We rent out camera drones by the day and teach first-person flying on them. Beginners crash them weekly, so we want a 5-inch quadcopter, flown through goggles, that our own counter staff can keep in the air.

1. Volume: 2,000 a year.
2. Price: at most €400 each without battery. Parts that break in crashes must be cheap and few in kind.
3. Power: our 6S packs (22.2 V, 1,500 mAh, 250 g, XT60 plug), held by two 20 mm straps.
4. Endurance: 0.14 h of cruising at an average of 200 W.
5. Payload: one action camera of 160 g on the usual two-finger foot (3 mm fingers, M5 bolt).
6. Thrust: at least five times the flying weight, with propellers turning at 30,000 rpm. The structure must bear 8 g with battery and camera aboard.
7. Flying mass, all included: at most 1 kg.
8. Case: 350 x 300 x 105 mm inside, propellers fitted.
9. Pilot's camera: 20 mm wide with M2 side holes. Its tilt is set from 0 to 35 degrees with one key. No propeller may show with a lens 135 degrees wide. A flat wall must meet the frame before the lens.
10. Repairs: arms, propellers and antennas change without soldering.
11. Spare boards: 30.5 x 30.5 mm hole pattern, M3. The USB-C setup socket must be reachable with the craft closed.
12. Satellite positioning must see the sky in cruise, 25 to 30 degrees nose down.
13. Use: outdoors in dry weather, with dust, grass and hard landings.

The maker should be a general small-product shop: machining, sheet work, moulding, casting, printing and board assembly, with trade suppliers for sheet, bar, motor parts, radio modules and fasteners.

**Design reasoning**

**What the craft must carry**

1. I budget 435 g for the craft. Adding up the pieces suggests about 490 g, so I size for that: 490 + 250 + 160 = 900 g, or 8.8 N. At 8 g this is 70 N, or 17.5 N a rotor. The battery then pulls 20 N and the action camera 13 N.

**Keeping propellers out of the picture**

2. Rotors sit 70 mm ahead of and behind the centre, and 94 mm to each side. The diagonal is 234 mm. A square layout with the same diagonal has its motors at 83 mm each way. Seen in plan from the lens, its propellers start 64 degrees off the axis, a clear view of only 128 degrees. The wide layout clears 77 degrees a side with the camera level and about 74 at full tilt.
3. The propellers are 129.4 mm across, which leaves 10.6 mm between front and rear tips. The craft covers 317 x 269 mm, inside the case.

**A frame that is repaired at the counter**

4. A one-piece frame has fewer joints, but one broken arm scraps it. I use four separate arms, clamped between a bottom and a middle plate. Each front arm turns over to serve the other side, and so does each rear arm: two spares cover four places.
5. Two M3 screws hold each arm, but their 3.3 mm holes would let it swivel. Each root therefore ends in a 6.5 mm tongue, in a socket of a central key with 0.04 mm of play.
6. Arms are 7075-T6, 5 mm thick, with windows under the motor and wire cover. The worst windowed section of the rear arm is 80 mm from the motor, with 7.7 mm of width left: 17.5 x 80 / (7.7 x 5² / 6) = 44 MPa, far below the yield of about 500 MPa. Phenolic arms would bend nearly ten times as far. Carbon laminate would be lighter, but its sheet costs more, and a bent metal arm shows its damage at check-in.
7. The plates and key are phenolic laminate. The price aim decides this: it is cheap, routs cleanly and insulates under the boards. The 2 mm top plate spans 59.5 mm between posts. A 20 N strap pull at mid-span gives 20 x 59.5 / 4 = 298 N mm on 23 mm of net width, or 19 MPa.

**Rotors**

8. Each motor drives its propeller directly; a gear stage would add mass and another part to break. The stator is 22 mm across and 7 high, wound for 1960 rpm per volt, so it gives 9.55 / 1960 = 4.87 mN m an ampere.
9. I estimate 15 N for 490 W at 30,000 rpm. That needs 490 / 3142 = 0.156 N m, or 32 A. The motor gives 0.22 N m at its 45 A peak and 0.073 lasting, so full thrust is for bursts. Unloaded speed is 1960 x 22.2 = 43,500 rpm. At 30,000 rpm the back EMF takes 15.3 V; the drop in pack, leads and windings has to be worked out against the other 6.9 V.
10. Two 684ZZ bearings carry the shaft. The propeller's pull goes through the M3 screw in the shaft's lower end to the lower bearing, whose outer ring bears on a shoulder. The journal is only 0.5 mm thick round that thread: 17.5 N on 5.4 mm² is about 3 MPa. That leaves out the screw's far larger preload, whose torque has to be set to suit this wall. Side blows are the real risk: their bending, greatest at the upper bearing, is to be worked out too.
11. A knurl behind the shaft's press seat takes the lock nut's torque, so that changing a propeller shouldn't turn the shaft in the bell; this is to be tested at the nut's tightening torque.

**Nose, deck and feet**

12. Two milled 7075 cheeks, 5.5 mm thick, flank the pilot's camera. Its screws run in arcs of silicone inserts, about a point between them. The bezel's outermost corner swings to 117.3 mm ahead of centre; the cheeks reach 118. Squeezed silicone is meant to hold the tilt; its grip once it has relaxed is to be tested.
13. The battery lies on a glued EPDM pad. The top plate narrows so that the straps pass round it, inside the side panels.
14. The action camera mount, motor guards and bumpers are TPU, which yields and recovers. TPU creeps under a screw, so 2 mm aluminium spacers take the clamp and limit the squeeze to 0.2 mm.
15. The craft stands on its guards. The bumpers hang 2.2 mm above the ground.
16. The tail holder carries receiver, buzzer and antennas. Its slits, sockets and leaning seats would need a mould with many slides, so it is printed in PA12. The GPS tray behind it slopes 27 degrees and lies level in cruise.

**Boards and wiring**

17. A four-in-one speed controller lies under the flight controller, both on silicone grommets and the 30.5 mm pattern. One board for four motors keeps the arms free of electronics.
18. Phase leads run on top of the arms under stuck-on covers, so an arm comes out from beneath them with no joint unsoldered. Each loom has a plug with its own number of ways. A 12.6 x 6.8 mm window in the right panel admits the USB-C plug.

**Making**

- Routed laminate: four plates, the key included. Corners of 1.5 mm radius let a 3 mm cutter through.
- Milled: arms and cheeks. Turned: posts and motor metalwork; the bases and bells are also milled, the shafts hardened and ground.
- Injection moulded: PC panels and propellers; TPU mount, guards, bumpers and GPS holder. Whether the moulds pay back at 2,000 a year is to be worked out with the price. All need draft.
- Compression moulded: pad and inserts. Sawn from extrusion: wire covers.
- Printed: tail holder. Etched and populated: both controller boards.
- Bought: stators, magnets, bearings, camera, transmitter, antennas, receiver, GPS module, fasteners.

**Assembly**

1. Build and balance the rotors; press bearings into the bases and join the motors.
2. Put the stack screws through bottom plate, key and middle plate, with their nuts one turn loose. The key's sheet may be slightly thinner than the arms.
3. Slide in the arms, tighten their screws, then the stack nuts.
4. Add posts, nose, bumpers, motors and guards.
5. Fit and solder the speed controller, then the covers, transmitter and tail.
6. Plug the looms into the flight controller and mount it.
7. Add panels, top plate, camera mount and pad; propellers last.

To change an arm, take off its guard, motor and cover and undo two screws. If the plates pinch it, top plate and panels must come off to ease the stack nuts.

**Check against the brief**

1. Volume: the processes suit it; output to be tested on a first batch.
2. Price: not costed; parts, spares, moulds and labour have to be priced against the €400 before release. Phenolic plates, shared arms and moulded soft parts serve it.
3. Battery and straps: met for width. The rear strap has only about 2 mm beside the plate: the buyer's straps have to be measured, and the panels moved out if those are thicker.
4. Endurance: 200 x 0.14 = 28 Wh of the pack's 33.3; the average power is to be tested.
5. Payload: met for fit, with 3.2 mm gaps at the bolt for the 3 mm fingers and a 5.3 mm hole; at 8 g to be tested.
6. Thrust: 60 / 8.8 = 6.8 times the weight by estimate; to be tested. The 8 g load is also to be tested, above all where the arm roots press on the laminate.
7. Mass: 900 g by estimate, to be weighed. The 435 g budget is probably missed by about 55 g, and has to be reset or the craft lightened.
8. Case: met, 317 x 269 x 93 mm with the battery plug upright.
9. Camera: tilt met, 0 to 40 degrees with one 1.5 mm key. Propellers met, 147 degrees clear at the worst tilt. Lens met for a wall square to the craft, as its bezel stays 0.7 mm behind the cheeks' tips. Met too for a wall that leans along the cheeks' sloping upper edge, which passes 20.9 mm from the point about which the camera tilts. The lens's rim lies 17.8 mm ahead of that point and 7.75 mm above it, so it swings at √(17.8² + 7.75²) = 19.4 mm and stays 1.5 mm behind the edge. With the camera level, the bezel stands about 0.4 mm proud there and touches first, so the silicone takes the start of the blow. How far the silicone gives in a blow is to be tested.
10. Repairs without soldering: met, as arms are screwed on, propellers held by a nut and antennas plugged in. A new motor still needs its three leads soldered.
11. Board pattern and USB-C: met, with 30.5 mm between M3 screws and a window that passes plugs up to 12.35 x 6.5 mm.
12. Sky view: the tray is level within 3 degrees in cruise; reception beneath the two antennas is to be tested.
13. Outdoor use: hard landings, dust and grass to be tested. The boards are unsealed, so rain is excluded.

Two further risks: full thrust draws at least 4 x 490 / 22.2 = 88 A through a 60 A plug, so it must stay brief. The flight controller reads the battery current from the speed controller's shunts, and has to cut the throttle back to 60 A after a burst, whose safe length is to be tested on the plug; this limit isn't in the model yet. There is no fuse or switch; pulling the plug is the only isolation. The red battery lead needs a fuse against a short after a crash, sized to carry those bursts, as the craft falls if it blows in flight.

**Hot plug and unfused lead**

The fuse is missed, and the model that follows doesn't have it. Its rating has to be worked out from the current and length of the longest burst that the plug's test allows, and a place and fixing found for it in the short red lead. The fuse and the burst time set in the flight controller both hold up release, as they prevent a fire.

design.py (build123d, millimetres) builds the pieces and their assembly, and ends with product, the parts list, where each made piece names the folder of its shop programs. Its other words: bodies: what moves as one, the first standing still; joins: how the copies of a body hold; joints: a tree, each at 0 in the pose drawn; holds_by: the pair that keeps a setting, or hand, or load; cables: drawn only; order: each copy with the way it comes from, and how far; show: about six seconds of the product at work; in_place: wound, tied or threaded where it sits; carries: the load of its use; yearly: how many are made in a year; spec: the ratings, loads, sizes and flows of such a product; drives: what moves each axis; tools: tool points with their payload; balances: it walks, flies, swims or balances; tolerances: datums, sizes and fits that matter, by piece. Part 1 of 2:

FILE: design.py
"""5-inch deadcat FPV quadcopter. Pieces are drawn with x forward, y to the left and z up; CRAFT turns the nose to -y."""
import functools
import math

from build123d import *


# ---- Decks
BOTTOM_Z, BOTTOM_T, ARM_T, MIDDLE_T, TOP_T = 6, 2.5, 5, 2, 2
POST_L, POST_D, POST_THREAD = 20, 5, 7
PRESS_NUT_H, PRESS_NUT_HOLE = 1.5, 4.2
ARM_Z = BOTTOM_Z + BOTTOM_T
MIDDLE_Z = ARM_Z + ARM_T
DECK_Z = MIDDLE_Z + MIDDLE_T
POST_Z = DECK_Z + PRESS_NUT_H
TOP_Z = POST_Z + POST_L
ROOF_Z = TOP_Z + TOP_T
TAIL_POST_L = TOP_Z - ARM_Z
M2_HOLE, M3_HOLE, M3_SINK = 2.4, 3.3, 6.8
PLATE_R = 1.5

# ---- Places in plan, for the left side
MOTOR_X, MOTOR_Y = 70, 94
FRONT_HEADING, REAR_HEADING = 70, 135
STACK_X, STACK_PITCH = 22, 30.5
POST_DX, POST_Y = 29.75, 18
ROOT_DX, ROOT_Y = 18.5, 26
TAIL_POST = (-60.7, 9.7)
VTX_X, VTX_PITCH, VTX_SIDE, VTX_H, VTX_FEET = -37.5, 25.5, 33.5, 13, 4
VTX_TOP = ARM_Z + VTX_FEET + VTX_H
CHEEK_Y, CHEEK_T = 11, 5.5
CHEEK_SCREW_Y = CHEEK_Y + CHEEK_T / 2
CHEEK_TOP_X, CHEEK_FOOT_X = (81.5, 98), (92, 112.5)


def pairs(points):
    """Each point, and its twin on the right side."""
    return [(x, side * y) for x, y in points for side in (1, -1)]


def square(x, pitch):
    return pairs([(x + pitch / 2, pitch / 2), (x - pitch / 2, pitch / 2)])


POSTS = pairs([(STACK_X + POST_DX, POST_Y), (STACK_X - POST_DX, POST_Y)])
ROOT_SCREWS = pairs([(STACK_X + ROOT_DX, ROOT_Y), (STACK_X - ROOT_DX, ROOT_Y)])
STACK_SCREWS = square(STACK_X, STACK_PITCH)
VTX_SCREWS = square(VTX_X, VTX_PITCH)
TAIL_POSTS = pairs([TAIL_POST])
MOUNT_SCREWS = pairs([(x, CHEEK_SCREW_Y) for x in CHEEK_TOP_X])
CHEEK_SCREWS = pairs([(x, CHEEK_SCREW_Y) for x in CHEEK_FOOT_X[:1]])
CHIN_SCREWS = pairs([(x, CHEEK_SCREW_Y) for x in CHEEK_FOOT_X[1:]])

# ---- Laminate plates: left halves, from the nose to the tail
BOTTOM_HALF = [(117, 3), (113.5, 6), (113.5, 8), (117, 10.5), (116.2, 15), (113, 17.5), (91, 17.5), (89, 16.4), (66, 16.4), (58, 22), (50, 25), (43, 30.5), (37, 30.5), (33, 22),
               (11, 22), (7, 30.5), (1, 30.5), (-6, 25), (-14, 22), (-20, 16.5), (-56, 16.5), (-61, 14.2), (-66, 13), (-66, 6), (-62, 3)]
BOTTOM_WINDOWS = [[(62, 0), (67, 7), (79, 7), (84, 0)], [(-25, 0), (-30, 8), (-45, 8), (-50, 0)], [(30, 0), (26, 6), (18, 6), (14, 0)]]
MIDDLE_HALF = [(68, 5), (57, 5), (57, 20.5), (53, 22.5), (46, 22.5), (44.5, 29), (40, 31), (36, 29), (34, 22), (10, 22), (8, 29), (4, 31), (-0.5, 29), (-2, 22.5), (-9, 22.5), (-13, 20.5), (-13, 13), (-7, 6)]
# Each arm's root ends in a tongue that a socket of the key grips; these are measured fore and aft from the middle of the stack
TONGUE_IN, TONGUE_OUT, TONGUE_END, TONGUE_ROOT, TONGUE_PLAY, KEY_END = 21.5, 28, 3.5, 14, 0.04, 33.5
SOCKET_IN, SOCKET_OUT, SOCKET_FLOOR = TONGUE_IN - TONGUE_PLAY / 2, TONGUE_OUT + TONGUE_PLAY / 2, TONGUE_END - 0.2
KEY_QUARTER = [(KEY_END, TONGUE_ROOT - 1.2), (SOCKET_OUT, TONGUE_ROOT - 1.2), (SOCKET_OUT, SOCKET_FLOOR), (SOCKET_IN, SOCKET_FLOOR), (SOCKET_IN, TONGUE_ROOT - 0.1), (15.4, 20.3), (11, 19), (9, 11)]
STACK_WINDOW, WINDOW_R = [(STACK_X + x, 8) for x in (17.5, -17.5)], 4  # through both key and middle plate
TOP_HALF = [(99, 4), (101.7, 8), (101.7, 17), (71, 17), (60, 18), (54, 22.3), (48, 22.3), (39, 15.5), (2, 15.5), (-4.5, 22.3), (-11, 22.3), (-16, 16), (-50, 15.5), (-55, 14), (-64, 14.2), (-66, 10), (-64, 5.5), (-58, 4), (-55, 0)]
LEAD_WINDOW = [(54, 0), (57, 7.5), (69, 7), (73, 0)]
# The lightening slots lie under the pad. The battery's two 20 mm straps go round the whole top plate, through the gaps beside it ahead of and behind the rear posts
TOP_SLOTS, TOP_SLOT_Y, TOP_SLOT_W = [(-47, -17), (3, 38)], 6, 4

# ---- Arms, about the motor's axis with x outward; roots in plan
ARM_W, MOTOR_PITCH = 11.5, 16
ARM_PAD = [(-18, ARM_W / 2), (-11, 11), (-5.5, 11), (-3, 9.5), (3, 9.5), (5.5, 11), (10.6, 11), (18.5, 4.2)]
TONGUE = [(TONGUE_IN, TONGUE_ROOT), (TONGUE_IN, TONGUE_END), (TONGUE_OUT, TONGUE_END), (TONGUE_OUT, TONGUE_ROOT - 1), (35, TONGUE_ROOT)]
FRONT_ROOT, FRONT_SHANK = [(35.5, 28.5), (35.5, 22.5), *[(STACK_X + x, y) for x, y in TONGUE], (57, 22)], (65.5, 66)
REAR_ROOT, REAR_SHANK = [(-13, 21), *[(STACK_X - x, y) for x, y in TONGUE[::-1]], (8.5, 22.5), (8.5, 27), (5, 31)], (88, 91)
PAD_WINDOW = [(14, 2), (11, 4.6), (5, 4.6), (3, 6.3), (-3, 6.3), (-5, 4.6), (-11.5, 4.6)]  # under the motor
SHANK_WINDOW_W, SHANK_WINDOW_TAPER, SHANK_PITCH, SHANK_WEB = 6.6, 0.05, 19, 2  # under the wire cover, narrower toward the root
MOTOR_SCREWS = square(0, MOTOR_PITCH)
COVER_START, FRONT_COVER_L, REAR_COVER_L = 24, 40, 58
COVER_SECTION = [(-4.7, 0), (-3, 0), (-2.8, 2), (2.8, 2), (3, 0), (4.7, 0), (4.2, 2.4), (3.4, 3), (-3.4, 3), (-4.2, 2.4)]

# ---- Soft parts
DRAFT, SEAT_T, HEAD_POCKET = 1, 2, 6.3
SPACER_BORE, SPACER_D, SEAT_SQUEEZE = 3.2, 4.5, 0.2  # a metal spacer in each seat takes the screw's clamp, and sets the squeeze of the TPU
GUARD_RIM = [(1.2, 12.9), (11.4, 12.9), (21.2, 4.8)]
GUARD_SOLE = [(2, 9), (9.5, 9), (17, 3.2)]
GUARD_SEAT = [(-5, 11.1), (10.7, 11.1), (18.6, 4.3)]
GUARD_KNEE, GUARD_LIP_X, GUARD_LIP_H = 10.5, 13.5, 2
BUMPER_Z = 2.2
NOSE_BUMPER_HALF = [(118.2, 3.5), (115.5, 6), (115.5, 8), (118.2, 10.5), (117.5, 16), (113.5, 19), (105, 19), (103, 16), (107, 8), (110, 6)]
TAIL_BUMPER_HALF = [(-56, 5), (-52, 8), (-45, 9), (-43.5, 12), (-43.5, 18.3), (-55, 18.3), (-62, 14.6), (-65.5, 12.5), (-65.5, 5), (-62, 2.5)]
TAIL_CHEEK = [(-44.6, 16.6), (-44.6, 18.2), (-54.5, 18.2), (-54.5, 16.6)]
PAD_HALF = [(51, 3), (55.5, 7.5), (55.5, 11), (51, 13.5), (46, 14), (43, 17), (39, 15), (1, 15), (-2, 16), (-5, 13.5), (-11, 13.5), (-14, 15.5), (-50, 15), (-54, 11), (-54, 5), (-51, 2)]
PAD_T, PAD_GROOVE = 1.5, 0.5
PAD_GROOVES = [[(-49, 4), (-17, 4), (-13, 8), (-13, 11), (-15, 11), (-18.5, 7.5), (-49, 7.5)], [(46, 4), (-4, 4), (-8, 8), (-8, 11), (-6, 11), (-2.5, 7.5), (42, 7.5), (45, 10.5), (48, 10.5), (48, 6)]]
MOUNT_HALF = [(100, 5), (105, 8.5), (105, 13), (101, 17.5), (94, 17.5), (92, 15), (87, 15), (85, 17.5), (78, 17.5), (77, 10), (80, 6)]
HINGE_X, HINGE_Z, FINGER_T, FINGER_GAP, HINGE_HOLE = 90, 48.8, 3, 3.2, 5.3  # the three-finger action camera standard
HINGE_HALF = 1.5 * FINGER_T + FINGER_GAP
FINGER = [(8, -8.8), (7, 2.6), (2.8, 6.8), (-2.8, 6.8), (-7, 2.6), (-8, -8.8)]
APRON_X, APRON_T, APRON_H = 98.3, 1.8, 5.5
BOLT_BOSS, BOLT_BOSS_R, BOLT_HEAD, BOLT_SEAT = 3, 5.9, 9, 6.5

# ---- Side panel: level lines of its skin (z, then x and y along it), and shapes seen from the side
PANEL_WALL, PANEL_RIB, PANEL_R = 1.5, 0.9, 0.6
PANEL_LEVELS = [
    (2, [(-52, 17.5), (-28, 20), (-19, 21.5), (-2, 24), (6, 24.2), (30, 24.2), (44, 24.2), (59, 22.6), (82, 19.6), (90, 18.1), (100, 18.1)]),
    (13, [(-52, 17.5), (-28, 20.5), (-18, 22.2), (-2, 24.6), (6, 25), (30, 25), (44, 25), (59, 23.2), (82, 19.8), (90, 18.1), (100, 18.1)]),
    (23, [(-52, 17.5), (-28, 21.5), (-13, 25.2), (-1, 26), (3, 26), (29, 25.5), (44, 26.3), (58, 23.8), (82, 19.8), (90, 18.1), (100, 18.1)]),
    (35, [(-52, 17.8), (-28, 22), (-8, 24.4), (2, 24.2), (13, 22.6), (41, 22.6), (49, 24), (61, 22.4), (80, 19), (90, 18.1), (100, 18.1)]),
    (44, [(-52, 16.6), (-28, 19.5), (-7, 22.8), (4, 21.5), (14, 19), (42, 19.5), (52, 22.5), (62, 20.8), (80, 18.4), (90, 18.1), (100, 18.1)])]
PANEL_EDGE = [(-46.5, 37), (-44, 39.8), (-39, 39.5), (-28, 37), (-2.5, 37), (0, 40.3), (4, 40.3), (9, 37), (55, 37), (59, 40.3), (67, 40.3), (71, 37), (79, 37), (88, 20), (95, 16.5), (95, 12.5),
              (89, 10.5), (88.5, 7), (83, 5.5), (61, 7), (59, 13.5), (52, 18.7), (37.3, 18.7), (36.3, DECK_Z), (34.5, DECK_Z), (32, 13), (12, 13), (9.5, DECK_Z), (7.7, DECK_Z), (6.7, 18.7), (-10, 18.3), (-15, 14.5), (-24, 14.5), (-27.5, 18), (-28, 26.5)]
LOUVRES = [(62, 73, 32.6), (56, 79, 25.6), (61, 83, 18.8)]
LOUVRE_H, LOUVRE_FALL, SLAT_T, SLAT_Y = 3.2, 0.03, 1.3, 17.2
PANEL_RIBS = [[(49.5, 29), (52, 31.8), (77, 31.2), (79, 29.2)], [(48, 24.2), (50, 25.2), (83, 24.1), (85, 22), (54, 22.9)], [(53, 18.6), (86, 17.3), (87, 15.3), (58, 16.3)],
              [(60, 13), (82, 12.2), (87.5, 9.5), (83, 6.3), (62, 7.8)], [(1, 27), (9, 33), (7.5, 36.8), (3.5, 39.6), (0.3, 39.6), (-1.5, 36)]]
PANEL_VENT = [(42.5, 27), (45, 30.5), (47.5, 30.5), (45.7, 27.2), (47, 24.5), (44.5, 24.5)]
USB_H, USB_WINDOW = 3.3, (12.6, 6.8)  # to pass the largest USB-C plug, 12.35 x 6.5
LUG_T, LUG_R, LUG_HOLE, LUG_LEVELS, LUG_EARS = 1.8, 4.2, 5.2, (23.2, 35.9), (10.5, 8)
SPINE, SPINE_Y, SPINE_T = [(-11, 29.5), (-27, 29.5), (-42.5, 35.2)], 15, 1.5

# ---- Nose cheek, seen from the side
CHEEK_EDGE = [(84, ARM_Z), (115.3, ARM_Z), (118, 13), (118, 17.3), (115.8, 20), (115.5, 24), (116.5, 26), (110.5, 37), (104, 38.6), (102, TOP_Z), (77.5, TOP_Z), (77.5, 28), (84, 20)]
CHEEK_WINDOWS = [[(88.5, 20.4), (107.5, 23.2), (102.5, 32), (90.5, 32)], [(95, 9.6), (104.5, 9.6), (110.1, 13.8), (110.1, 18.9), (95, 17.4)]]
CHEEK_NOTCH, NOTCH_DEPTH = [(105, 20.4), (109.5, 20.6), (122, 15.6), (122, 29), (113.5, 23.8), (105, 24)], 1.5
CHEEK_BEVELS = [[(104, 38.6), (110.5, 37), (116.5, 26)], [(109.5, 20.6), (118, 17.2), (118, 13), (115.3, ARM_Z)], [(105.5, 22.9), (91, 20.8)]]
BEVEL, BEVEL_OFF, CHEEK_THREAD = 1, 0.5, 6.5
# The camera's screws run in arcs about a point between them, so that its bezel stays inside the cage at every tilt
CAMERA_PIVOT, CAMERA_SCREWS = (96, 20), [(3, 8), (3, -8)]
CAMERA_W, CAMERA_TILT, CAMERA_RANGE, CAMERA_BACK, CAMERA_FRONT = 20, 10, 40, -4, 10
LENS_X, LENS_D, INSERT_H, INSERT_SQUEEZE, WASHER_T = 18.6, 15.5, 3, 0.5, 0.3
INSERT_WEB = [(87.5, 19), (94, 8.7), (106, 8.7), (111.5, 13), (111.5, 20), (104, 33.5), (89, 33.5)]

# ---- Tail
ANTENNA_FOOT, ANTENNA_LEAN, ANTENNA_HEADING = (-69.5, 6, 32), 40, 144
STEM_D, STEM_L, SOCKET_L, CAP_D, CAP_L = 3, 41.5, 10, 13.5, 14.7
STEM_SEAT, STEM_GRIP, COAX_SLIT, COAX_PLUG = STEM_D + 0.4, STEM_D - 0.4, 1.6, (-51.5, 10)  # each slit socket grips its stem on six pips
COAX_LOOP, COAX_LOOP_LEAN, COAX_BEND = (-37, 9.2, 30.4), 33, 6  # the half circle that each antenna's lead makes over the transmitter
PIP_R, PIP_LEVELS = 1, (2, 9)  # they press into the stem's jacket
SLEEVE_BORE, RIB_BORE, RIB_W, RIB_L = POST_D + 0.4, POST_D - 0.1, 1, 4  # crush ribs at both ends of each sleeve
LOOM_WINDOW, BUZZER_WAY = (10, 6), 6  # they pass JST SH plugs of six ways, 8 x 2.8, and of two, 4 x 2.8
HOOD_HALF, HOOD_RIM = [(7, 3.5), (2.5, 8), (-4.5, 9), (-7, 5)], 1.2
SLEEVE_D, TAIL_W, TAIL_BOX_W, TAIL_BOX_X, TAIL_BOX_Z = 8.4, 22.6, 27, -84, 17
BUZZER_AT, BUZZER_LEAN, BUZZER_D, BUZZER_H = (-77, 0, 35.5), 20, 9, 5.5
GPS_AT, GPS_SLOPE, GPS_SIDE, GPS_H, GPS_FLOOR, GPS_L, GPS_W = (-94.5, 0, 14), 27, 22, 6.5, 1.5, 25.5, 28
GPS_SCREWS = [(-68, 21), (-70.3, 28)]
GPS_CHEEK = [(27.2, -10.5), (30.8, -5.6), (31, 3), (26.5, 7.2), (11.5, 7.6), (11.5, 0), (13.3, -3.4)]
GPS_WINDOW = [(24.6, -2.4), (24.9, 4.7), (16.6, 5), (14.8, -0.8), (21.6, -4.9)]
RECEIVER_X, RECEIVER = -74, (11, 10, 5)

# ---- Motor 2207, with z = 0 on the arm
BASE_T, BASE_HUB, FOOT_R, SHOULDER_D, BOSS_D = 3, 15, 2.7, 12.6, 11
STATOR_Z, STATOR_H, STATOR_D, SLOTS, POLES = 6, 7, 22, 12, 14
STATOR_TOP = STATOR_Z + STATOR_H
BEARING_BORE, BEARING_D, BEARING_W, BEARING_STOP = 4, 9, 4, 7.6  # 684ZZ
BEARING_SEAT = BEARING_D - 0.01  # N7
BEARING_ZS = (2, STATOR_TOP - BEARING_W)
AIR_GAP, MAGNET_T, MAGNET_W, GLUE = 0.25, 1.5, 4.4, 0.05
RING_D, RING_Z, RING_H = 27.4, 5, 9
RING_BORE = STATOR_D + 2 * (AIR_GAP + MAGNET_T + GLUE)
SPIGOT_D, TOOTH_H, MAGNET_SLOT = RING_BORE - 0.02, 1.2, MAGNET_W + 0.06
WEB_Z, RIM_Z, BELL_TOP, BELL_HUB, BELL_BORE = 14.9, 15.8, 17.5, 11, 23.6
SPOKES, SPOKE_W, SPOKE_SWEEP, VENT_IN, VENT_OUT, VENT_R = 6, 1.3, 18, 6, 11.7, 1.1
SHAFT_D, SHAFT_TOP, THREAD_Z, COLLAR_D, COLLAR_T, SHIM_T, SHAFT_TAP = 5, 32, 23, 6.2, 0.8, 0.3, 5
JOURNAL_D, PRESS_D, SEAT_D = BEARING_BORE - 0.008, SHAFT_D + 0.012, SHAFT_D - 0.01
KNURL_D, KNURL_TOP, KNURL_PITCH = SHAFT_D + 0.1, WEB_Z + 1.3, 0.5  # a straight knurl behind the press seat, which cuts its own splines in the bell
CENTRE_D, CENTRE_DEPTH = 2, 4

# ---- Propeller 5.1 x 2.9 x 3. Rows: radius, leading and trailing edge, height of the middle, thickness
PROP_PITCH, ROOT_ANGLE, BLADES, HUB_D, HUB_H, CAMBER, TRAILING_T = 74, 27, 3, 13, 6.5, 0.045, 0.3
LEAST_WALL, FEATHER = 1, 1.1
BLADE_ROWS = [(4, 4, -4.2, 3.2, 3.2), (7, 4.1, -4.4, 3.3, 3), (11, 5.1, -4.9, 3.4, 2.4), (16, 6, -6, 3.6, 1.8), (23, 6.8, -7.2, 3.8, 1.45), (30, 7, -7.1, 4, 1.3), (40, 6.7, -5.3, 4.3, 1.2),
              (50, 5.6, -3.4, 4.6, 1.1), (57, 4.3, -2.4, 4.7, 1.05), (62, 2.7, -1.9, 4.7, 1.05), (64.7, 0.6, -1.7, 4.6, 0.8)]

# ---- Stack and battery lead
BOARD_T, GROMMET_HOLE, GROMMET_D, GROMMET_SHORT, GROMMET_LONG, NUT_H = 1.6, 4, 6, 1.8, 3.3, 2.4  # the flanges as the lock nut squeezes them, from 2 and 3.5
GROMMET_H = GROMMET_SHORT + BOARD_T + GROMMET_LONG
GROMMET_Z = DECK_Z + NUT_H
ESC_Z = GROMMET_Z + GROMMET_SHORT
FC_Z = GROMMET_Z + GROMMET_H + GROMMET_LONG
ESC_HALF = [(27, 11.5), (21, 11.5), (21, 21), (-21, 21)]
FC_SIZE = (38, 40)
ESC_SOCKET, FC_SOCKET_X = (-17.75, 0), -15.75
LOOM_Y, VIDEO_Y, GPS_Y, RADIO_Y, BUZZER_Y = -5, 6.25, -7, 2, 9
SOCKET_MOUTH, SOCKET_H, WIRE_D = 2.6, 2.9, 0.7  # JST SH, 1 mm pitch
PHASE_PADS, PHASE_Y, BATTERY_PAD, CAP_PAD = (2, 6, 10), 19.4, (23.6, 7.6), (25, 2.5)
# Ways of the three phase leads, from the middle of the stack
PHASE_WAYS = [[(27.5, 25.9, 15.6), (25.3, 20.6, 20.1), (20.6, 18.9, 25.4), (10.6, 21.4, 26.6)], [(25.9, 26.1, 15.3), (23.6, 20.9, 19.4), (19.2, 19.3, 24.1), (13.2, 19.8, 24.9)],
              [(24.3, 26.6, 15.7), (22.8, 23.2, 18.1), (19.9, 21, 22.2), (17.1, 20.1, 23.4)]]
CAN_D, CAN_L, CAN_X, CAN_Z, CAN_LEAD, CAN_HOLE = 10, 16, 51, ESC_Z + BOARD_T + 1.2, 0.6, 0.9
CAN_PAD, TIE_X, TIE_W, TIE_T = (13, 8), 62, 2.5, 1
PLUG_AT, PLUG_TURN, PLUG_PITCH, PLUG_CAP, PLUG_BODY = (71.4, 0.2, 68.4), (-6, 19, -10), 7.2, 7.5, 16  # XT60

UP = (Align.CENTER, Align.CENTER, Align.MIN)
DOWN = (Align.CENTER, Align.CENTER, Align.MAX)
OVER = Rot(180, 0, 0)


# ---------------------------------------------------------------- sketches
def whole(half):
    """A symmetric outline from its left half."""
    return half + [(x, -y) for x, y in reversed(half) if y]


def shape(points, radius=0):
    """A face through the points, with its corners rounded."""
    if sum(a[0] * b[1] - a[1] * b[0] for a, b in zip(points, points[1:] + points[:1])) < 0:
        points = points[::-1]
    face = Face(Wire.make_polygon(points))
    return face.fillet_2d(radius, face.vertices()) if radius else face


def side(y):
    """The upright plane at y, with x forward and z up; its normal points to the right."""
    return Plane.XZ.offset(-y)


def turned(points):
    """Half a section (radius, z) to revolve about z."""
    return Plane.XZ * shape(points)


def sunk(points, z):
    """Locations of holes that open at the height z."""
    return Locations(*[(x, y, z) for x, y in points])


# ---------------------------------------------------------------- frame
def arm_place(front):
    return Pos(MOTOR_X if front else -MOTOR_X, MOTOR_Y) * Rot(0, 0, FRONT_HEADING if front else REAR_HEADING)


def arm(front, root, shank, cover):
    """A left arm about its motor's axis; turned over, it is the right one."""
    local = lambda x, y: tuple((arm_place(front).inverse() * Pos(x, y)).position)[:2]
    way = 1 if front else -1
    edge = whole(ARM_PAD)[::-1] + [(-shank[0], ARM_W / 2), *[local(*p) for p in root], (-shank[1], -ARM_W / 2)]
    with BuildPart() as part:
        extrude(shape(edge, PLATE_R), ARM_T)
        extrude(shape(whole(PAD_WINDOW), PLATE_R), ARM_T, mode=Mode.SUBTRACT)
        for k in range(cover // SHANK_PITCH):
            ends = (k * SHANK_PITCH + SHANK_WEB / 2, (k + 1) * SHANK_PITCH - SHANK_WEB / 2)
            extrude(shape(whole([(-COVER_START - x, (SHANK_WINDOW_W - SHANK_WINDOW_TAPER * x) / 2) for x in ends]), PLATE_R), ARM_T, mode=Mode.SUBTRACT)
        with sunk([*MOTOR_SCREWS, local(STACK_X + way * POST_DX, POST_Y), local(STACK_X + way * ROOT_DX, ROOT_Y)], ARM_T):
            Hole(M3_HOLE / 2)
    return part.part


def make_front_arm():
    return arm(True, FRONT_ROOT, FRONT_SHANK, FRONT_COVER_L)


def make_rear_arm():
    return arm(False, REAR_ROOT, REAR_SHANK, REAR_COVER_L)


def make_bottom_plate():
    with BuildPart() as part:
        extrude(shape(whole(BOTTOM_HALF), PLATE_R), BOTTOM_T)
        for window in BOTTOM_WINDOWS:
            extrude(shape(whole(window), PLATE_R), BOTTOM_T, mode=Mode.SUBTRACT)
        with sunk(POSTS + ROOT_SCREWS + STACK_SCREWS + TAIL_POSTS + CHEEK_SCREWS + CHIN_SCREWS, BOTTOM_T):
            Hole(M3_HOLE / 2)
        with sunk(VTX_SCREWS, BOTTOM_T):
            Hole(M2_HOLE / 2)
    return part.part


def make_middle_plate():
    """The capacitor is tied to its nose."""
    with BuildPart() as part:
        extrude(shape(whole(MIDDLE_HALF), PLATE_R), MIDDLE_T)
        extrude(shape(whole(STACK_WINDOW), WINDOW_R), MIDDLE_T, mode=Mode.SUBTRACT)
        with sunk(POSTS + ROOT_SCREWS, MIDDLE_T):
            Hole(PRESS_NUT_HOLE / 2)
        with sunk(STACK_SCREWS, MIDDLE_T):
            Hole(M3_HOLE / 2)
    return part.part


def make_arm_key():
    half = [(STACK_X + x, y) for x, y in KEY_QUARTER] + [(STACK_X - x, y) for x, y in KEY_QUARTER[::-1]]
    with BuildPart() as part:
        extrude(shape(whole(half), PLATE_R), ARM_T)
        extrude(shape(whole(STACK_WINDOW), WINDOW_R), ARM_T, mode=Mode.SUBTRACT)
        with sunk(STACK_SCREWS, ARM_T):
            Hole(M3_HOLE / 2)
    return part.part


def make_top_plate():
    with BuildPart() as part:
        extrude(shape(whole(TOP_HALF), PLATE_R), TOP_T)
        with BuildSketch():
            add(shape(whole(LEAD_WINDOW), PLATE_R))
            for start, end in TOP_SLOTS:
                with Locations(*pairs([((start + end) / 2, TOP_SLOT_Y)])):
                    SlotOverall(end - start, TOP_SLOT_W)
        extrude(amount=TOP_T, mode=Mode.SUBTRACT)
        with sunk(POSTS + TAIL_POSTS, TOP_T):
            CounterSinkHole(M3_HOLE / 2, M3_SINK / 2, counter_sink_angle=90)
        with sunk(MOUNT_SCREWS, TOP_T):
            Hole(M3_HOLE / 2)
    return part.part


def post(length):
    """Tapped M3 at both ends."""
    with BuildPart() as part:
        Cylinder(POST_D / 2, length, align=UP)
        chamfer(part.edges().filter_by(GeomType.CIRCLE), 0.2)
        for end in (Plane.XY.offset(length), Plane.YX):
            with Locations(end):
                Cylinder(1.5, POST_THREAD, align=DOWN, mode=Mode.SUBTRACT)
                Cylinder(1.25, POST_THREAD + 1.5, align=DOWN, mode=Mode.SUBTRACT)
    return part.part


def make_post():
    return post(POST_L)


def make_tail_post():
    return post(TAIL_POST_L)


def bevel_lines():
    """The lines that the point of the bevels' cone follows, beside the edges."""
    lines = []
    for chain in CHEEK_BEVELS:
        for a, b in zip(chain, chain[1:]):
            a, b = Vector(a), Vector(b)
            along = (b - a).normalized()
            out = Vector(-along.Y, along.X) * BEVEL_OFF * (-1 if len(chain) == 2 else 1)
            lines.append((a + out - along * BEVEL_OFF, b + out + along * BEVEL_OFF))
    return lines


@functools.cache
def make_left_cheek():
    """Its inner face lies on y = 0."""
    with BuildPart() as part:
        extrude(side(CHEEK_T) * shape(CHEEK_EDGE), CHEEK_T)
        for window in CHEEK_WINDOWS:
            extrude(side(CHEEK_T) * shape(window, PLATE_R), CHEEK_T, mode=Mode.SUBTRACT)
        extrude(side(CHEEK_T) * shape(CHEEK_NOTCH, 1.3), NOTCH_DEPTH, mode=Mode.SUBTRACT)
        for a, b in bevel_lines():
            with BuildSketch(side(CHEEK_T)):
                SlotCenterPoint((a + b) / 2, b, 2 * (BEVEL + BEVEL_OFF))
            extrude(amount=BEVEL + BEVEL_OFF / 2, taper=45, mode=Mode.SUBTRACT)
        with Locations(*[Pos(x, CHEEK_T / 2, TOP_Z) for x in CHEEK_TOP_X], *[Pos(x, CHEEK_T / 2, ARM_Z) * OVER for x in CHEEK_FOOT_X]):
            Cylinder(1.5, CHEEK_THREAD, align=DOWN, mode=Mode.SUBTRACT)
            Cylinder(1.25, CHEEK_THREAD + 1, align=DOWN, mode=Mode.SUBTRACT)
    return part.part


def make_right_cheek():
    return mirror(make_left_cheek(), Plane.XZ)


def tilt_point(screw, angle):
    """One of the camera's screws at that tilt, seen from the side."""
    return Vector(CAMERA_PIVOT) + Vector(screw).rotate(Axis.Z, angle)


@functools.cache
def make_left_insert():
    """A web between cheek and camera, with a plug in each of the cheek's windows."""
    web = CHEEK_Y - CAMERA_W / 2
    with BuildPart() as part:
        extrude(side(0) * shape(INSERT_WEB, 1), web)
        for window in CHEEK_WINDOWS:
            extrude(side(0) * shape(window, PLATE_R), -(INSERT_H + INSERT_SQUEEZE))
        with BuildSketch(side(CHEEK_T)):
            for screw in CAMERA_SCREWS:
                SlotArc(Edge.make_three_point_arc(*[tilt_point(screw, CAMERA_RANGE * k / 2) for k in range(3)]), 2.05)
        extrude(amount=CHEEK_T + web, mode=Mode.SUBTRACT)
    return part.part


def make_right_insert():
    return mirror(make_left_insert(), Plane.XZ)


# ---------------------------------------------------------------- covers and soft parts
def panel_skin(out):
    """All that lies inside the left panel's skin, moved out by so much."""
    return Solid.make_loft([Wire.make_polygon([(line[0][0], 5, z), *[(x, y + out, z) for x, y in line], (line[-1][0], 5, z)]) for z, line in PANEL_LEVELS], ruled=True)


def louvre(start, end, z, low, high):
    """A slanted band along a louvre, between two heights over its sill."""
    fall = (end - start) * LOUVRE_FALL
    return [(start - low, z + low), (end - 0.6 * low, z + low - fall), (end - 0.6 * high, z + high - fall), (start - high, z + high)]


def panel_fittings():
    """Lugs for the posts, the spine behind the rear horn and the slats behind the louvres, before the skin trims them."""
    with BuildPart() as part:
        for (x, y), ear in zip(POSTS[::2], LUG_EARS):
            for z, back in zip(LUG_LEVELS, (LUG_R, ear)):
                with BuildSketch(side(28)), Locations((x + (LUG_R - back) / 2, z)):
                    Rectangle(back + LUG_R, LUG_T + 0.2)
                extrude(amount=28 - y + LUG_R, taper=0.6)
        extrude(side(28) * shape(SPINE + [(x, z + SPINE_T) for x, z in SPINE[::-1]]), 28 - SPINE_Y, taper=0.6)
        for start, end, z in LOUVRES:
            extrude(side(28) * shape(louvre(start + 1, end, z, -SLAT_T - 0.1, 0.1)), 28 - SLAT_Y, taper=0.6)
    return part.part


def panel_outside(usb):
    """The skin with its ribs, cut to the outline and not yet hollow."""
    with BuildPart() as part:
        add(panel_skin(0))
        for rib in PANEL_RIBS:
            add(panel_skin(PANEL_RIB) & Solid.extrude(side(30) * shape(rib), (0, -12, 0)))
        with BuildSketch(side(30)):
            add(shape(PANEL_EDGE, PANEL_R))
            add(shape(PANEL_VENT, PANEL_R), mode=Mode.SUBTRACT)
            for start, end, z in LOUVRES:
                add(shape(louvre(start, end, z, 0.2, LOUVRE_H), PANEL_R), mode=Mode.SUBTRACT)
            if usb:
                with Locations((STACK_X, FC_Z + BOARD_T + USB_H / 2)):
                    RectangleRounded(*USB_WINDOW, 1.2, mode=Mode.SUBTRACT)
        extrude(amount=20, mode=Mode.INTERSECT)
    return part.part


def panel(usb):
    with BuildPart() as part:
        add(panel_outside(usb))
        add(panel_skin(-PANEL_WALL), mode=Mode.SUBTRACT)
        add(panel_fittings() & panel_skin(-PANEL_WALL / 2))
        with sunk(POSTS[::2], TOP_Z):
            Cylinder(LUG_HOLE / 2, TOP_Z - LUG_LEVELS[0] + LUG_T, align=DOWN, mode=Mode.SUBTRACT)
    return part.part


def make_left_panel():
    return panel(usb=False)


def make_right_panel():
    """With the window for the USB-C plug."""
    return mirror(panel(usb=True), Plane.XZ)


def guard_seat():
    """The room that the arm's tip takes in the guard."""
    return Solid.extrude_taper(Pos(Z=ARM_Z) * shape(whole(GUARD_SEAT)), (0, 0, ARM_T + GUARD_LIP_H + 1), -3)


def make_motor_guard():
    """About the motor's axis, on the floor."""
    rim, seat, lip = Pos(Z=GUARD_KNEE) * shape(whole(GUARD_RIM)), ARM_Z - SEAT_T - SEAT_SQUEEZE, MIDDLE_Z + GUARD_LIP_H
    with BuildPart() as part:
        loft([shape(whole(GUARD_SOLE)), rim])
        extrude(rim, lip - GUARD_KNEE, taper=DRAFT)
        add(guard_seat(), mode=Mode.SUBTRACT)
        extrude(side(20) * shape([(0, MIDDLE_Z - 1.5), (GUARD_LIP_X - 4, MIDDLE_Z), (GUARD_LIP_X, lip), (GUARD_LIP_X, lip + 1), (0, lip + 1)]), 40, mode=Mode.SUBTRACT)
        with BuildSketch(Plane.XY.offset(seat)), Locations(*pairs([(MOTOR_PITCH / 2, MOTOR_PITCH / 2 + 4)])):
            SlotCenterToCenter(8, HEAD_POCKET, rotation=90)
        extrude(amount=-seat - 1, taper=-DRAFT, mode=Mode.SUBTRACT)
        with sunk(MOTOR_SCREWS[:2], ARM_Z):
            Hole(SPACER_D / 2)
        with BuildSketch(Plane.XY.offset(ARM_Z)), Locations((9.5, 0)):
            RectangleRounded(10, 5.5, 1.5)
        extrude(amount=-6, taper=5, mode=Mode.SUBTRACT)
    return part.part


def bumper(half, screws, cheeks=()):
    """A skid under the bottom plate, with its screws' heads sunk."""
    with BuildPart() as part:
        extrude(Pos(Z=BOTTOM_Z) * shape(whole(half), 1), BUMPER_Z - BOTTOM_Z, taper=3)
        for cheek in cheeks:
            extrude(Pos(Z=BOTTOM_Z) * shape(cheek), 6, taper=DRAFT)
        with sunk(screws, BOTTOM_Z):
            Hole(SPACER_D / 2)
        with sunk(screws, BOTTOM_Z - SEAT_T - SEAT_SQUEEZE):
            Cylinder(3, BOTTOM_Z, align=DOWN, mode=Mode.SUBTRACT)
        with sunk(VTX_SCREWS, BOTTOM_Z):
            Cone(2.3, 2.2, BOTTOM_Z - BUMPER_Z, align=DOWN, mode=Mode.SUBTRACT)
    return part.part


def make_nose_bumper():
    return bumper(NOSE_BUMPER_HALF, CHIN_SCREWS)


def make_tail_bumper():
    return bumper(TAIL_BUMPER_HALF, TAIL_POSTS, [TAIL_CHEEK, [(x, -y) for x, y in TAIL_CHEEK]])


def make_battery_pad():
    with BuildPart() as part:
        extrude(shape(whole(PAD_HALF), 1), PAD_T)
        with BuildSketch(Plane.XY.offset(PAD_T)):
            for groove in PAD_GROOVES:
                add(shape(groove, 0.5))
            mirror(about=Plane.XZ)
        extrude(amount=-PAD_GROOVE, mode=Mode.SUBTRACT)
    return part.part


def make_action_camera_mount():
    """Three fingers for an action camera, on z = 0."""
    z = HINGE_Z - ROOF_Z
    with BuildPart() as part:
        extrude(shape(whole(MOUNT_HALF), 1), SEAT_T + SEAT_SQUEEZE, taper=DRAFT)
        with BuildPart():
            extrude(side(20) * (Pos(HINGE_X, z) * shape(FINGER, 1.5)), 40)
            with BuildSketch(), Locations((HINGE_X, 0)), GridLocations(0, FINGER_T + FINGER_GAP, 1, 3):
                Rectangle(30, FINGER_T + 0.2)
            extrude(amount=2 * z, taper=0.6, mode=Mode.INTERSECT)
        with BuildPart():
            with BuildSketch(side(HINGE_HALF + BOLT_BOSS)), Locations((HINGE_X, z)):
                Circle(BOLT_BOSS_R)
                Trapezoid(2 * BOLT_BOSS_R + 0.4, z - 1, 88.6, align=(Align.CENTER, Align.MAX))
            extrude(amount=BOLT_BOSS + 1)
            with BuildSketch(), Locations((HINGE_X, HINGE_HALF)):
                Rectangle(30, 2 * BOLT_BOSS - 0.2)
            extrude(amount=2 * z, taper=DRAFT, mode=Mode.INTERSECT)
        with BuildSketch(), Locations((APRON_X, 0)):
            RectangleRounded(APRON_T, 2 * HINGE_HALF + 0.6, 0.5)
        extrude(amount=APRON_H, taper=DRAFT)
        with sunk(MOUNT_SCREWS, SEAT_T + SEAT_SQUEEZE):
            Hole(SPACER_D / 2, SEAT_T + SEAT_SQUEEZE)
        with Locations(Pos(HINGE_X, 20, z) * Rot(-90, 0, 0)):
            CounterBoreHole(HINGE_HOLE / 2, BOLT_HEAD / 2, 20 - BOLT_SEAT, 40)
    return part.part


def wire_cover(length):
    with BuildPart() as part:
        extrude(Plane.YZ * shape(COVER_SECTION), length)
    return part.part


def make_front_wire_cover():
    return wire_cover(FRONT_COVER_L)


def make_rear_wire_cover():
    return wire_cover(REAR_COVER_L)


def antenna_place(way):
    x, y, z = ANTENNA_FOOT
    return Pos(x, way * y, z) * Rot(0, 0, way * ANTENNA_HEADING) * Rot(0, ANTENNA_LEAN, 0)


BUZZER_PLACE = Pos(BUZZER_AT) * Rot(0, BUZZER_LEAN, 0)
GPS_PLACE = Pos(GPS_AT) * Rot(0, -GPS_SLOPE, 0)


def sleeve_bore():
    """The room for a tail post, less three crush ribs at each end; all of them begin with a lead-in."""
    with BuildPart() as ribs:
        with Locations((0, 0, 0), (0, 0, TAIL_POST_L - RIB_L)), PolarLocations(POST_D / 2, 3):
            Box(POST_D / 2, RIB_W, RIB_L, align=UP)
        Cylinder(RIB_BORE / 2, TAIL_POST_L, align=UP, mode=Mode.SUBTRACT)
        with Locations((0, 0, 0), (0, 0, TAIL_POST_L - RIB_L)):
            Cone(SLEEVE_BORE / 2 + 0.05, RIB_BORE / 2 - 0.05, 1, align=UP, mode=Mode.SUBTRACT)
    with BuildPart() as part:
        Cylinder(SLEEVE_BORE / 2, TAIL_POST_L, align=UP)
        add(ribs.part, mode=Mode.SUBTRACT)
    return part.part


def stem_seat():
    """The room for an antenna's stem, less three round pips at each end of the socket."""
    with BuildPart() as part:
        Cylinder(STEM_SEAT / 2, 2 * SOCKET_L, rotation=(0, 0, 180), align=UP)
        with Locations(*[(0, 0, z) for z in PIP_LEVELS]), PolarLocations(STEM_GRIP / 2 + PIP_R, 3):
            Sphere(PIP_R, mode=Mode.SUBTRACT)
    return part.part


def make_tail_holder():
    """Pushed over the tail posts; carries antennas, buzzer and receiver. Each antenna's lead is laid in through a slit, and its stem is then pushed home."""
    # Printed from nylon, with ribs and pips that grip posts and stems, where printed TPU grips by itself
    x, hood = TAIL_POST[0], Plane(BUZZER_PLACE)
    with BuildPart() as part:
        with sunk(TAIL_POSTS, ARM_Z):
            Cylinder(SLEEVE_D / 2, TAIL_POST_L, align=UP)
        extrude(Pos(Z=ARM_Z) * shape(whole([(x - 1, TAIL_BOX_W / 2), (TAIL_BOX_X + 3, TAIL_BOX_W / 2), (TAIL_BOX_X, TAIL_BOX_W / 2 - 3)])), TAIL_BOX_Z - ARM_Z)
        extrude(side(TAIL_W / 2) * shape([(x - 1, TAIL_BOX_Z), (x - 1, TOP_Z), (x - 6, TOP_Z), (x - 7, 41), (x - 11, 41), (x - 17, 33), (x - 11, 26), (x - 11, TAIL_BOX_Z)]), TAIL_W)
        extrude(hood.offset(-2.5) * shape(whole(HOOD_HALF)), BUZZER_H + 3.5)
        with BuildSketch(hood.offset(BUZZER_H + 1)):
            add(shape(whole(HOOD_HALF)))
            offset(amount=-HOOD_RIM, kind=Kind.INTERSECTION)
        extrude(amount=-HOOD_RIM, mode=Mode.SUBTRACT)
        with Locations(antenna_place(1), antenna_place(-1)):
            Cylinder(3.3, SOCKET_L + 1, align=UP)
        # cable way, receiver pocket and seats
        with Locations((x, 0, ARM_Z + 1.5)):
            Box(15, 2 * TAIL_POST[1] - SLEEVE_D + 0.2, 40, align=UP, mode=Mode.SUBTRACT)
        with Locations((RECEIVER_X + 5, 0, ARM_Z + 1.5)):
            Box(RECEIVER[0] + 10, RECEIVER[1] + 0.6, RECEIVER[2] + 1, align=UP, mode=Mode.SUBTRACT)
        with Locations((x - 8, 0, 22)):
            Box(10, *LOOM_WINDOW, mode=Mode.SUBTRACT)
        with Locations(BUZZER_PLACE):
            Cylinder(BUZZER_D / 2 + 0.1, 15, align=UP, mode=Mode.SUBTRACT)
            Cylinder(BUZZER_WAY / 2, 14, align=DOWN, mode=Mode.SUBTRACT)
        with Locations(antenna_place(1), antenna_place(-1)):
            add(stem_seat(), mode=Mode.SUBTRACT)
            Cylinder(1.1, 6, align=DOWN, mode=Mode.SUBTRACT)
            with Locations((0, 0, 7)):
                Box(8, COAX_SLIT, 26, align=(Align.MAX, Align.CENTER, Align.CENTER), mode=Mode.SUBTRACT)
            with Locations((0, 0, SOCKET_L + 1)):
                Cone(STEM_GRIP / 2 - 0.05, STEM_SEAT / 2 + 0.5, 0.6, align=DOWN, mode=Mode.SUBTRACT)
        with sunk(TAIL_POSTS, ARM_Z):
            add(sleeve_bore(), mode=Mode.SUBTRACT)
        with BuildSketch(side(20)):
            with Locations(*GPS_SCREWS):
                Circle(0.85)
            with Locations((TAIL_BOX_X + 4.5, 12)):
                Circle(1.6)
        extrude(amount=40, mode=Mode.SUBTRACT)
    return part.part


def gps_screws():
    """The cheeks' screws, seen from the tray."""
    places = [(GPS_PLACE.inverse() * Pos(x, 0, z)).position for x, z in GPS_SCREWS]
    return [(at.X, at.Z) for at in places]


def gps_gap():
    """The room between the cheeks, which widens up and down from the tray's floor."""
    with BuildPart() as part:
        with BuildSketch(), Locations((GPS_L / 2, 0)):
            Rectangle(30, TAIL_W, align=(Align.MIN, Align.CENTER))
        extrude(amount=12, both=True, taper=-0.6)
    return part.part


def make_gps_holder():
    """A tray that lies level in forward flight, on two cheeks."""
    with BuildPart() as part:
        with BuildSketch():
            RectangleRounded(GPS_L, GPS_W, 1)
        extrude(amount=GPS_FLOOR + GPS_H, taper=0.6)
        with BuildSketch(side(GPS_W / 2)):
            add(shape(GPS_CHEEK, 1))
            add(shape(GPS_WINDOW, 1), mode=Mode.SUBTRACT)
            with Locations(*gps_screws()):
                Circle(1.25, mode=Mode.SUBTRACT)
        extrude(amount=(GPS_W - TAIL_W) / 2)
        mirror(about=Plane.XZ)
        add(gps_gap(), mode=Mode.SUBTRACT)
        with BuildSketch(Plane.XY.offset(GPS_FLOOR)):
            RectangleRounded(GPS_SIDE + 0.3, GPS_SIDE + 0.3, 0.4)
            with Locations((GPS_SIDE / 2, 0)):
                Rectangle(8, 8)  # way for the loom
        extrude(amount=GPS_H + 1, taper=-0.6, mode=Mode.SUBTRACT)
    return part.part


# ---------------------------------------------------------------- motor and propeller
def make_motor_base():
    with BuildPart() as part:
        with BuildSketch() as star:
            Circle(BASE_HUB / 2)
            for angle in (45, -45):
                SlotCenterToCenter(MOTOR_PITCH * math.sqrt(2), 2 * FOOT_R, rotation=angle)
            fillet([v for v in star.vertices() if abs(Vector(v).length - BASE_HUB / 2) < 0.01], 2)
        extrude(amount=BASE_T)
        Cylinder(SHOULDER_D / 2, STATOR_Z, align=UP)
        Cylinder(BOSS_D / 2, STATOR_TOP, align=UP)
        chamfer(part.edges().sort_by(Axis.Z)[-1], 0.3)
        r, low, high = BEARING_SEAT / 2, BEARING_ZS[0] + BEARING_W, BEARING_ZS[1]
        revolve(turned([(0, 0), (r + 0.3, 0), (r, 0.3), (r, low), (BEARING_STOP / 2, low), (BEARING_STOP / 2, high), (r, high), (r, STATOR_TOP - 0.3), (r + 0.3, STATOR_TOP), (0, STATOR_TOP)]), mode=Mode.SUBTRACT)
        with sunk(MOTOR_SCREWS, BASE_T):
            Hole(1.5)
    return part.part


def bell_vent():
    """One opening between two swept spokes."""
    polar = lambda r, a: Vector(r, 0).rotate(Axis.Z, a)
    half = lambda r: math.degrees(SPOKE_W / 2 / r)
    a, b = (half(VENT_IN), 360 / SPOKES - half(VENT_IN)), (SPOKE_SWEEP + half(VENT_OUT), SPOKE_SWEEP + 360 / SPOKES - half(VENT_OUT))
    face = Face(Wire([Edge.make_line(polar(VENT_IN, a[0]), polar(VENT_OUT, b[0])), Edge.make_three_point_arc(*[polar(VENT_OUT, t) for t in (b[0], sum(b) / 2, b[1])]),
                      Edge.make_line(polar(VENT_OUT, b[1]), polar(VENT_IN, a[1])), Edge.make_three_point_arc(*[polar(VENT_IN, t) for t in (a[1], sum(a) / 2, a[0])])]))
    return face.fillet_2d(VENT_R, face.vertices())


def make_motor_bell():
    """Its spigot centres the flux ring, and ends in teeth that space the magnets."""
    r, spigot, seat, tips = RING_D / 2, SPIGOT_D / 2, RING_Z + RING_H, STATOR_TOP - TOOTH_H
    with BuildPart() as part:
        revolve(turned([(SHAFT_D / 2, WEB_Z), (BELL_BORE / 2, WEB_Z), (BELL_BORE / 2, tips), (spigot - 0.3, tips), (spigot, tips + 0.3), (spigot, seat), (r, seat),
                        (r, RIM_Z - 0.5), (r - 0.5, RIM_Z), (BELL_HUB / 2, BELL_TOP), (SHAFT_D / 2, BELL_TOP)]))
        with BuildSketch(Plane.XY.offset(tips)), PolarLocations(BELL_BORE / 2, POLES):
            Rectangle(3, MAGNET_SLOT)
        extrude(amount=TOOTH_H, mode=Mode.SUBTRACT)
        with BuildSketch(), PolarLocations(0, SPOKES):
            add(bell_vent())
        extrude(amount=BELL_TOP, mode=Mode.SUBTRACT)
    return part.part


def make_rotor_flux_ring():
    with BuildPart() as part:
        Cylinder(RING_D / 2, RING_H, align=UP)
        Hole(RING_BORE / 2)
    return part.part


def make_motor_shaft():
    """Journal for the bearings, collar under the bell, knurl, press seat, propeller seat, and M5 thread that stands two pitches out of its nut."""
    low, collar = BEARING_ZS[0], WEB_Z - COLLAR_T
    with BuildPart() as part:
        revolve(turned([(1.5, low), (JOURNAL_D / 2 - 0.15, low), (JOURNAL_D / 2, low + 0.3), (JOURNAL_D / 2, collar), (COLLAR_D / 2, collar), (COLLAR_D / 2, WEB_Z), (KNURL_D / 2, WEB_Z), (KNURL_D / 2, KNURL_TOP),
                        (PRESS_D / 2, KNURL_TOP), (PRESS_D / 2, BELL_TOP - 0.3), (SEAT_D / 2, BELL_TOP), (SEAT_D / 2, THREAD_Z), (SHAFT_D / 2, THREAD_Z), (SHAFT_D / 2, SHAFT_TOP - 0.5), (SHAFT_D / 2 - 0.5, SHAFT_TOP),
                        (CENTRE_D / 2, SHAFT_TOP), (CENTRE_D / 2, SHAFT_TOP - CENTRE_DEPTH), (0, SHAFT_TOP - CENTRE_DEPTH), (0, low + SHAFT_TAP + 1), (1.25, low + SHAFT_TAP + 1), (1.25, low + SHAFT_TAP), (1.5, low + SHAFT_TAP)]))
    return part.part


def blade_depth(thick, chord, t):
    """An elliptical nose, and a parabolic tail down to the trailing edge; both are as long as the mould's least wall allows."""
    run = lambda share, most: min(FEATHER / (1 - math.sqrt(1 - min(share, 1))), most * chord)
    rise = lambda way, length: 1 - max(1 - way / length, 0) ** 2
    nose, tail = run((LEAST_WALL / thick) ** 2, 0.35), run((LEAST_WALL - TRAILING_T) / (thick - TRAILING_T), 0.65)
    return math.sqrt(rise((1 - t) * chord, nose)) * (TRAILING_T + (thick - TRAILING_T) * rise(t * chord, tail))


def blade_line(row, t, lift=0):
    """A point across a blade: t runs from the trailing edge (0) to the leading edge (1), lift from the underside (-1) to the back (1)."""
    r, lead, trail, z, thick = row
    slope, chord = min(PROP_PITCH / (2 * math.pi * r), math.tan(math.radians(ROOT_ANGLE))), lead - trail
    slant = math.hypot(1, slope)
    skin = lift and lift * slant * blade_depth(thick, slant * chord, t) / 2
    return Vector(r, trail + t * chord, z + (t - 0.5) * chord * slope + 4 * CAMBER * chord * t * (1 - t) + skin)

def blade_section(row):
    steps = range(-12, 13)
    points = [blade_line(row, math.cos(k * math.pi / 24) ** 2, math.copysign(1, k)) for k in steps]
    return Face(Wire([Edge.make_spline(points, parameters=list(steps)), Edge.make_line(points[-1], points[0])]))


@functools.cache
def make_propeller_ccw():
    with BuildPart() as blade:
        loft([blade_section(row) for row in BLADE_ROWS])
    with BuildPart() as part:
        Cone(HUB_D / 2, HUB_D / 2 - 0.07, HUB_H, rotation=(0, 0, 180 / BLADES), align=UP)
        with PolarLocations(0, BLADES):
            add(blade.part)
        Hole(SHAFT_D / 2)
    return part.part


def make_propeller_cw():
    return mirror(make_propeller_ccw(), Plane.XZ)


# ---------------------------------------------------------------- boards
def board(edge, leads=()):
    with BuildPart() as part:
        extrude(edge, BOARD_T)
        with sunk(square(0, STACK_PITCH), BOARD_T):
            Hole(GROMMET_HOLE / 2)
        if leads:
            with sunk(leads, BOARD_T):
                Hole(CAN_HOLE / 2)
    return part.part


def make_speed_controller():
    return board(shape(whole(ESC_HALF), 2), pairs([CAP_PAD]))


def make_flight_controller():
    return board(shape(whole([(FC_SIZE[0] / 2, FC_SIZE[1] / 2), (-FC_SIZE[0] / 2, FC_SIZE[1] / 2)]), 3))


# ---------------------------------------------------------------- bought parts
def ring(bore, outside, height):
    with BuildPart() as part:
        Cylinder(outside / 2, height, align=UP)
        Hole(bore / 2)
    return part.part


def screw(d, length, head, key, top, depth):
    """head: its half section from the shank outward."""
    with BuildPart() as part:
        revolve(turned([(0, -length), (0.38 * d, -length), (d / 2, 0.12 * d - length), *head, (0, top)]))
        with BuildSketch(Plane.XY.offset(top)):
            RegularPolygon(key / 2, 6, major_radius=False)
        extrude(amount=-depth, mode=Mode.SUBTRACT)
    return part.part


def button_screw(length):
    return screw(3, length, [(1.5, 0), (2.85, 0), (2.85, 0.25), (2.6, 0.66), (2, 1.25), (1.25, 1.65)], 2, 1.65, 1.1)


def sunk_screw(length):
    return screw(3, length, [(1.5, -1.86), (3.36, 0)], 2, 0, 1.3)


def cap_screw(d, length):
    head, key = {2: (1.9, 1.5), 5: (4.25, 4)}[d]
    return screw(d, length, [(d / 2, 0), (head, 0), (head, 0.9 * d), (head - 0.08 * d, d)], key, d, 0.55 * d)


def tapping_screw(length):
    with BuildPart() as part:
        revolve(turned([(0, -length), (0.2, -length), (1.1, 1.76 - length), (1.1, 0), (2.1, 0), (2.1, 1.06), (1.4, 1.83), (0, 1.83)]))
        with Locations((0, 0, 1.83)), PolarLocations(0, 2, angular_range=180):
            Box(2.2, 0.5, 1, align=DOWN, mode=Mode.SUBTRACT)
    return part.part


def nut(d, flats, high, collar=0, flange=0):
    with BuildPart() as part:
        with BuildSketch():
            RegularPolygon(flats / 2, 6, major_radius=False)
        extrude(amount=high)
        if collar:
            revolve(turned([(0, high), (0.47 * flats, high), (0.47 * flats, high + 0.6 * collar), (0.4 * flats, high + collar), (0, high + collar)]))
        if flange:
            revolve(turned([(0, 0), (flange / 2, 0), (flange / 2, 0.8), (flats / 2, 1.4), (0, 1.4)]))
        Hole(d / 2)
    return part.part


def press_nut():
    with BuildPart() as part:
        revolve(turned([(1.5, -0.9), (PRESS_NUT_HOLE / 2, -0.9), (PRESS_NUT_HOLE / 2, 0), (3.15, 0), (3.15, PRESS_NUT_H), (1.5, PRESS_NUT_H)]))
    return part.part


def grommet():
    r, groove = GROMMET_D / 2, GROMMET_HOLE / 2
    with BuildPart() as part:
        revolve(turned([(1.5, 0), (r, 0), (r, GROMMET_SHORT), (groove, GROMMET_SHORT), (groove, GROMMET_SHORT + BOARD_T), (r, GROMMET_SHORT + BOARD_T), (r, GROMMET_H), (1.5, GROMMET_H)]))
    return part.part


def stator_core():
    r = STATOR_D / 2
    with BuildPart() as part:
        with BuildSketch(Plane.XY.offset(STATOR_Z)):
            Circle(r)
            Circle(r - 0.8, mode=Mode.SUBTRACT)
            with PolarLocations(r, SLOTS, 180 / SLOTS):
                Rectangle(3, 1.4, mode=Mode.SUBTRACT)
            Circle(6.8)
            with PolarLocations(8.5, SLOTS):
                Rectangle(4, 1.6)
            Circle(BOSS_D / 2 + GLUE / 2, mode=Mode.SUBTRACT)
        extrude(amount=STATOR_H)
    return part.part


def stator_winding():
    with BuildPart() as coil:
        with BuildSketch(Plane((6.9, 0, STATOR_Z + STATOR_H / 2), (0, 1, 0), (1, 0, 0))):
            RectangleRounded(3.4, STATOR_H + 2.8, 1.4)
            Rectangle(1.6, STATOR_H, mode=Mode.SUBTRACT)
        extrude(amount=3.1)
    with BuildPart() as part:
        with Locations((0, 0, BASE_T + 0.6)):
            add(ring(14.4, 18, 1.5))
        with PolarLocations(0, SLOTS):
            add(coil.part)
    return part.part


def magnet():
    r = STATOR_D / 2 + AIR_GAP
    with BuildPart() as part:
        with BuildSketch(Plane.XY.offset(STATOR_Z)):
            Circle(r + MAGNET_T)
            Circle(r, mode=Mode.SUBTRACT)
            Rectangle(2 * r, MAGNET_W, align=(Align.MIN, Align.CENTER), mode=Mode.INTERSECT)
        extrude(amount=STATOR_H)
    return part.part


def putty():
    """In the flux ring's skirt; the balancing machine gives its place and amount."""
    r = RING_BORE / 2
    with BuildPart() as part:
        revolve(turned([(r, RING_Z + 0.1), (r, STATOR_Z), (r - 1, STATOR_Z), (r - 0.6, RING_Z + 0.1)]), revolution_arc=30)
    return part.part


def lead_sleeve():
    with BuildPart() as part:
        with BuildSketch(Plane.YZ), Locations((0, 1.3)):
            SlotOverall(6.4, 2.6)
            SlotOverall(5.7, 1.9, mode=Mode.SUBTRACT)
        extrude(amount=COVER_START - 14)
    return part.part


def camera():
    """About the axis of its tilt, looking along x."""
    with BuildPart() as part:
        extrude(side(CAMERA_W / 2) * shape(whole([(CAMERA_FRONT, 11), (0, 11), (CAMERA_BACK, 7)]), 1), CAMERA_W)
        with BuildSketch(Plane.YZ.offset(CAMERA_FRONT)):
            RectangleRounded(CAMERA_W - 0.2, 21.8, 7.5)
        extrude(amount=LENS_X - CAMERA_FRONT)
        chamfer(part.faces().sort_by(Axis.X)[-1].edges(), 0.6)
        with BuildSketch(Plane.YZ.offset(LENS_X)):
            Circle(LENS_D / 2)
            SlotArc(Edge.make_three_point_arc((-3.5, -8.5), (0, -9.2), (3.5, -8.5)), 1)
        extrude(amount=-1.5, mode=Mode.SUBTRACT)
        with Locations(*[Pos(x, way * CAMERA_W / 2, z) * Rot(-90 * way, 0, 0) for way in (1, -1) for x, z in CAMERA_SCREWS]):
            Cylinder(1, 5, align=DOWN, mode=Mode.SUBTRACT)
    return part.part


def lens():
    with BuildPart() as part:
        with BuildSketch(Plane.XZ):
            with BuildLine():
                Polyline((0, 0.3), (0, -1.5), (LENS_D / 2, -1.5), (LENS_D / 2, -0.8))
                TangentArc((0, 0.3), (LENS_D / 2, -0.8), tangent=(1, 0))
            make_face()
        revolve()
    return part.part


def video_transmitter():
    with BuildPart() as part:
        with BuildSketch(Plane.XY.offset(VTX_FEET)):
            RectangleRounded(VTX_SIDE, VTX_SIDE, 3)
        extrude(amount=VTX_H)
        with Locations((0, 0, VTX_FEET + VTX_H)), GridLocations(3.5, 0, 7, 1):
            Box(1.6, 24, 1, align=DOWN, mode=Mode.SUBTRACT)
        with Locations(*[(0, way * VTX_SIDE / 2, VTX_FEET + z) for way in (1, -1) for z in (3.5, 6.5, 9.5)]):
            Box(22, 1.6, 1.4, mode=Mode.SUBTRACT)
        with Locations(*square(0, VTX_PITCH)):
            Cylinder(2.2, VTX_FEET, align=UP)
            Cylinder(1, 7, align=UP, mode=Mode.SUBTRACT)
        with sunk(pairs([(COAX_PLUG[0] - VTX_X, COAX_PLUG[1])]), VTX_FEET + VTX_H):
            Cylinder(0.9, 1.2, align=UP)  # U.FL sockets
    return part.part


def coax_plug():
    """U.FL, with its lead toward +x."""
    with BuildPart() as part:
        Cylinder(1.2, 2, align=UP)
        with Locations((0, 0, 0.5)):
            Box(3.5, 1.6, 1.4, align=(Align.MIN, Align.CENTER, Align.MIN))
        Cylinder(0.9, 1.2, align=UP, mode=Mode.SUBTRACT)
    return part.part


def antenna():
    r, top = CAP_D / 2, STEM_L + CAP_L
    with BuildPart() as part:
        revolve(turned([(0, 0), (STEM_D / 2, 0), (STEM_D / 2, STEM_L - 3), (2.5, STEM_L - 2.5), (2.5, STEM_L), (r - 1.2, STEM_L), (r, STEM_L + 1.3), (r - 0.6, top - 0.7), (r - 1.3, top), (0, top)]))
    return part.part


def gps_module():
    with BuildPart() as part:
        Box(GPS_SIDE, GPS_SIDE, GPS_H - 3.5, align=UP)
        Box(GPS_SIDE - 2, GPS_SIDE - 2, GPS_H, align=UP)
    return part.part
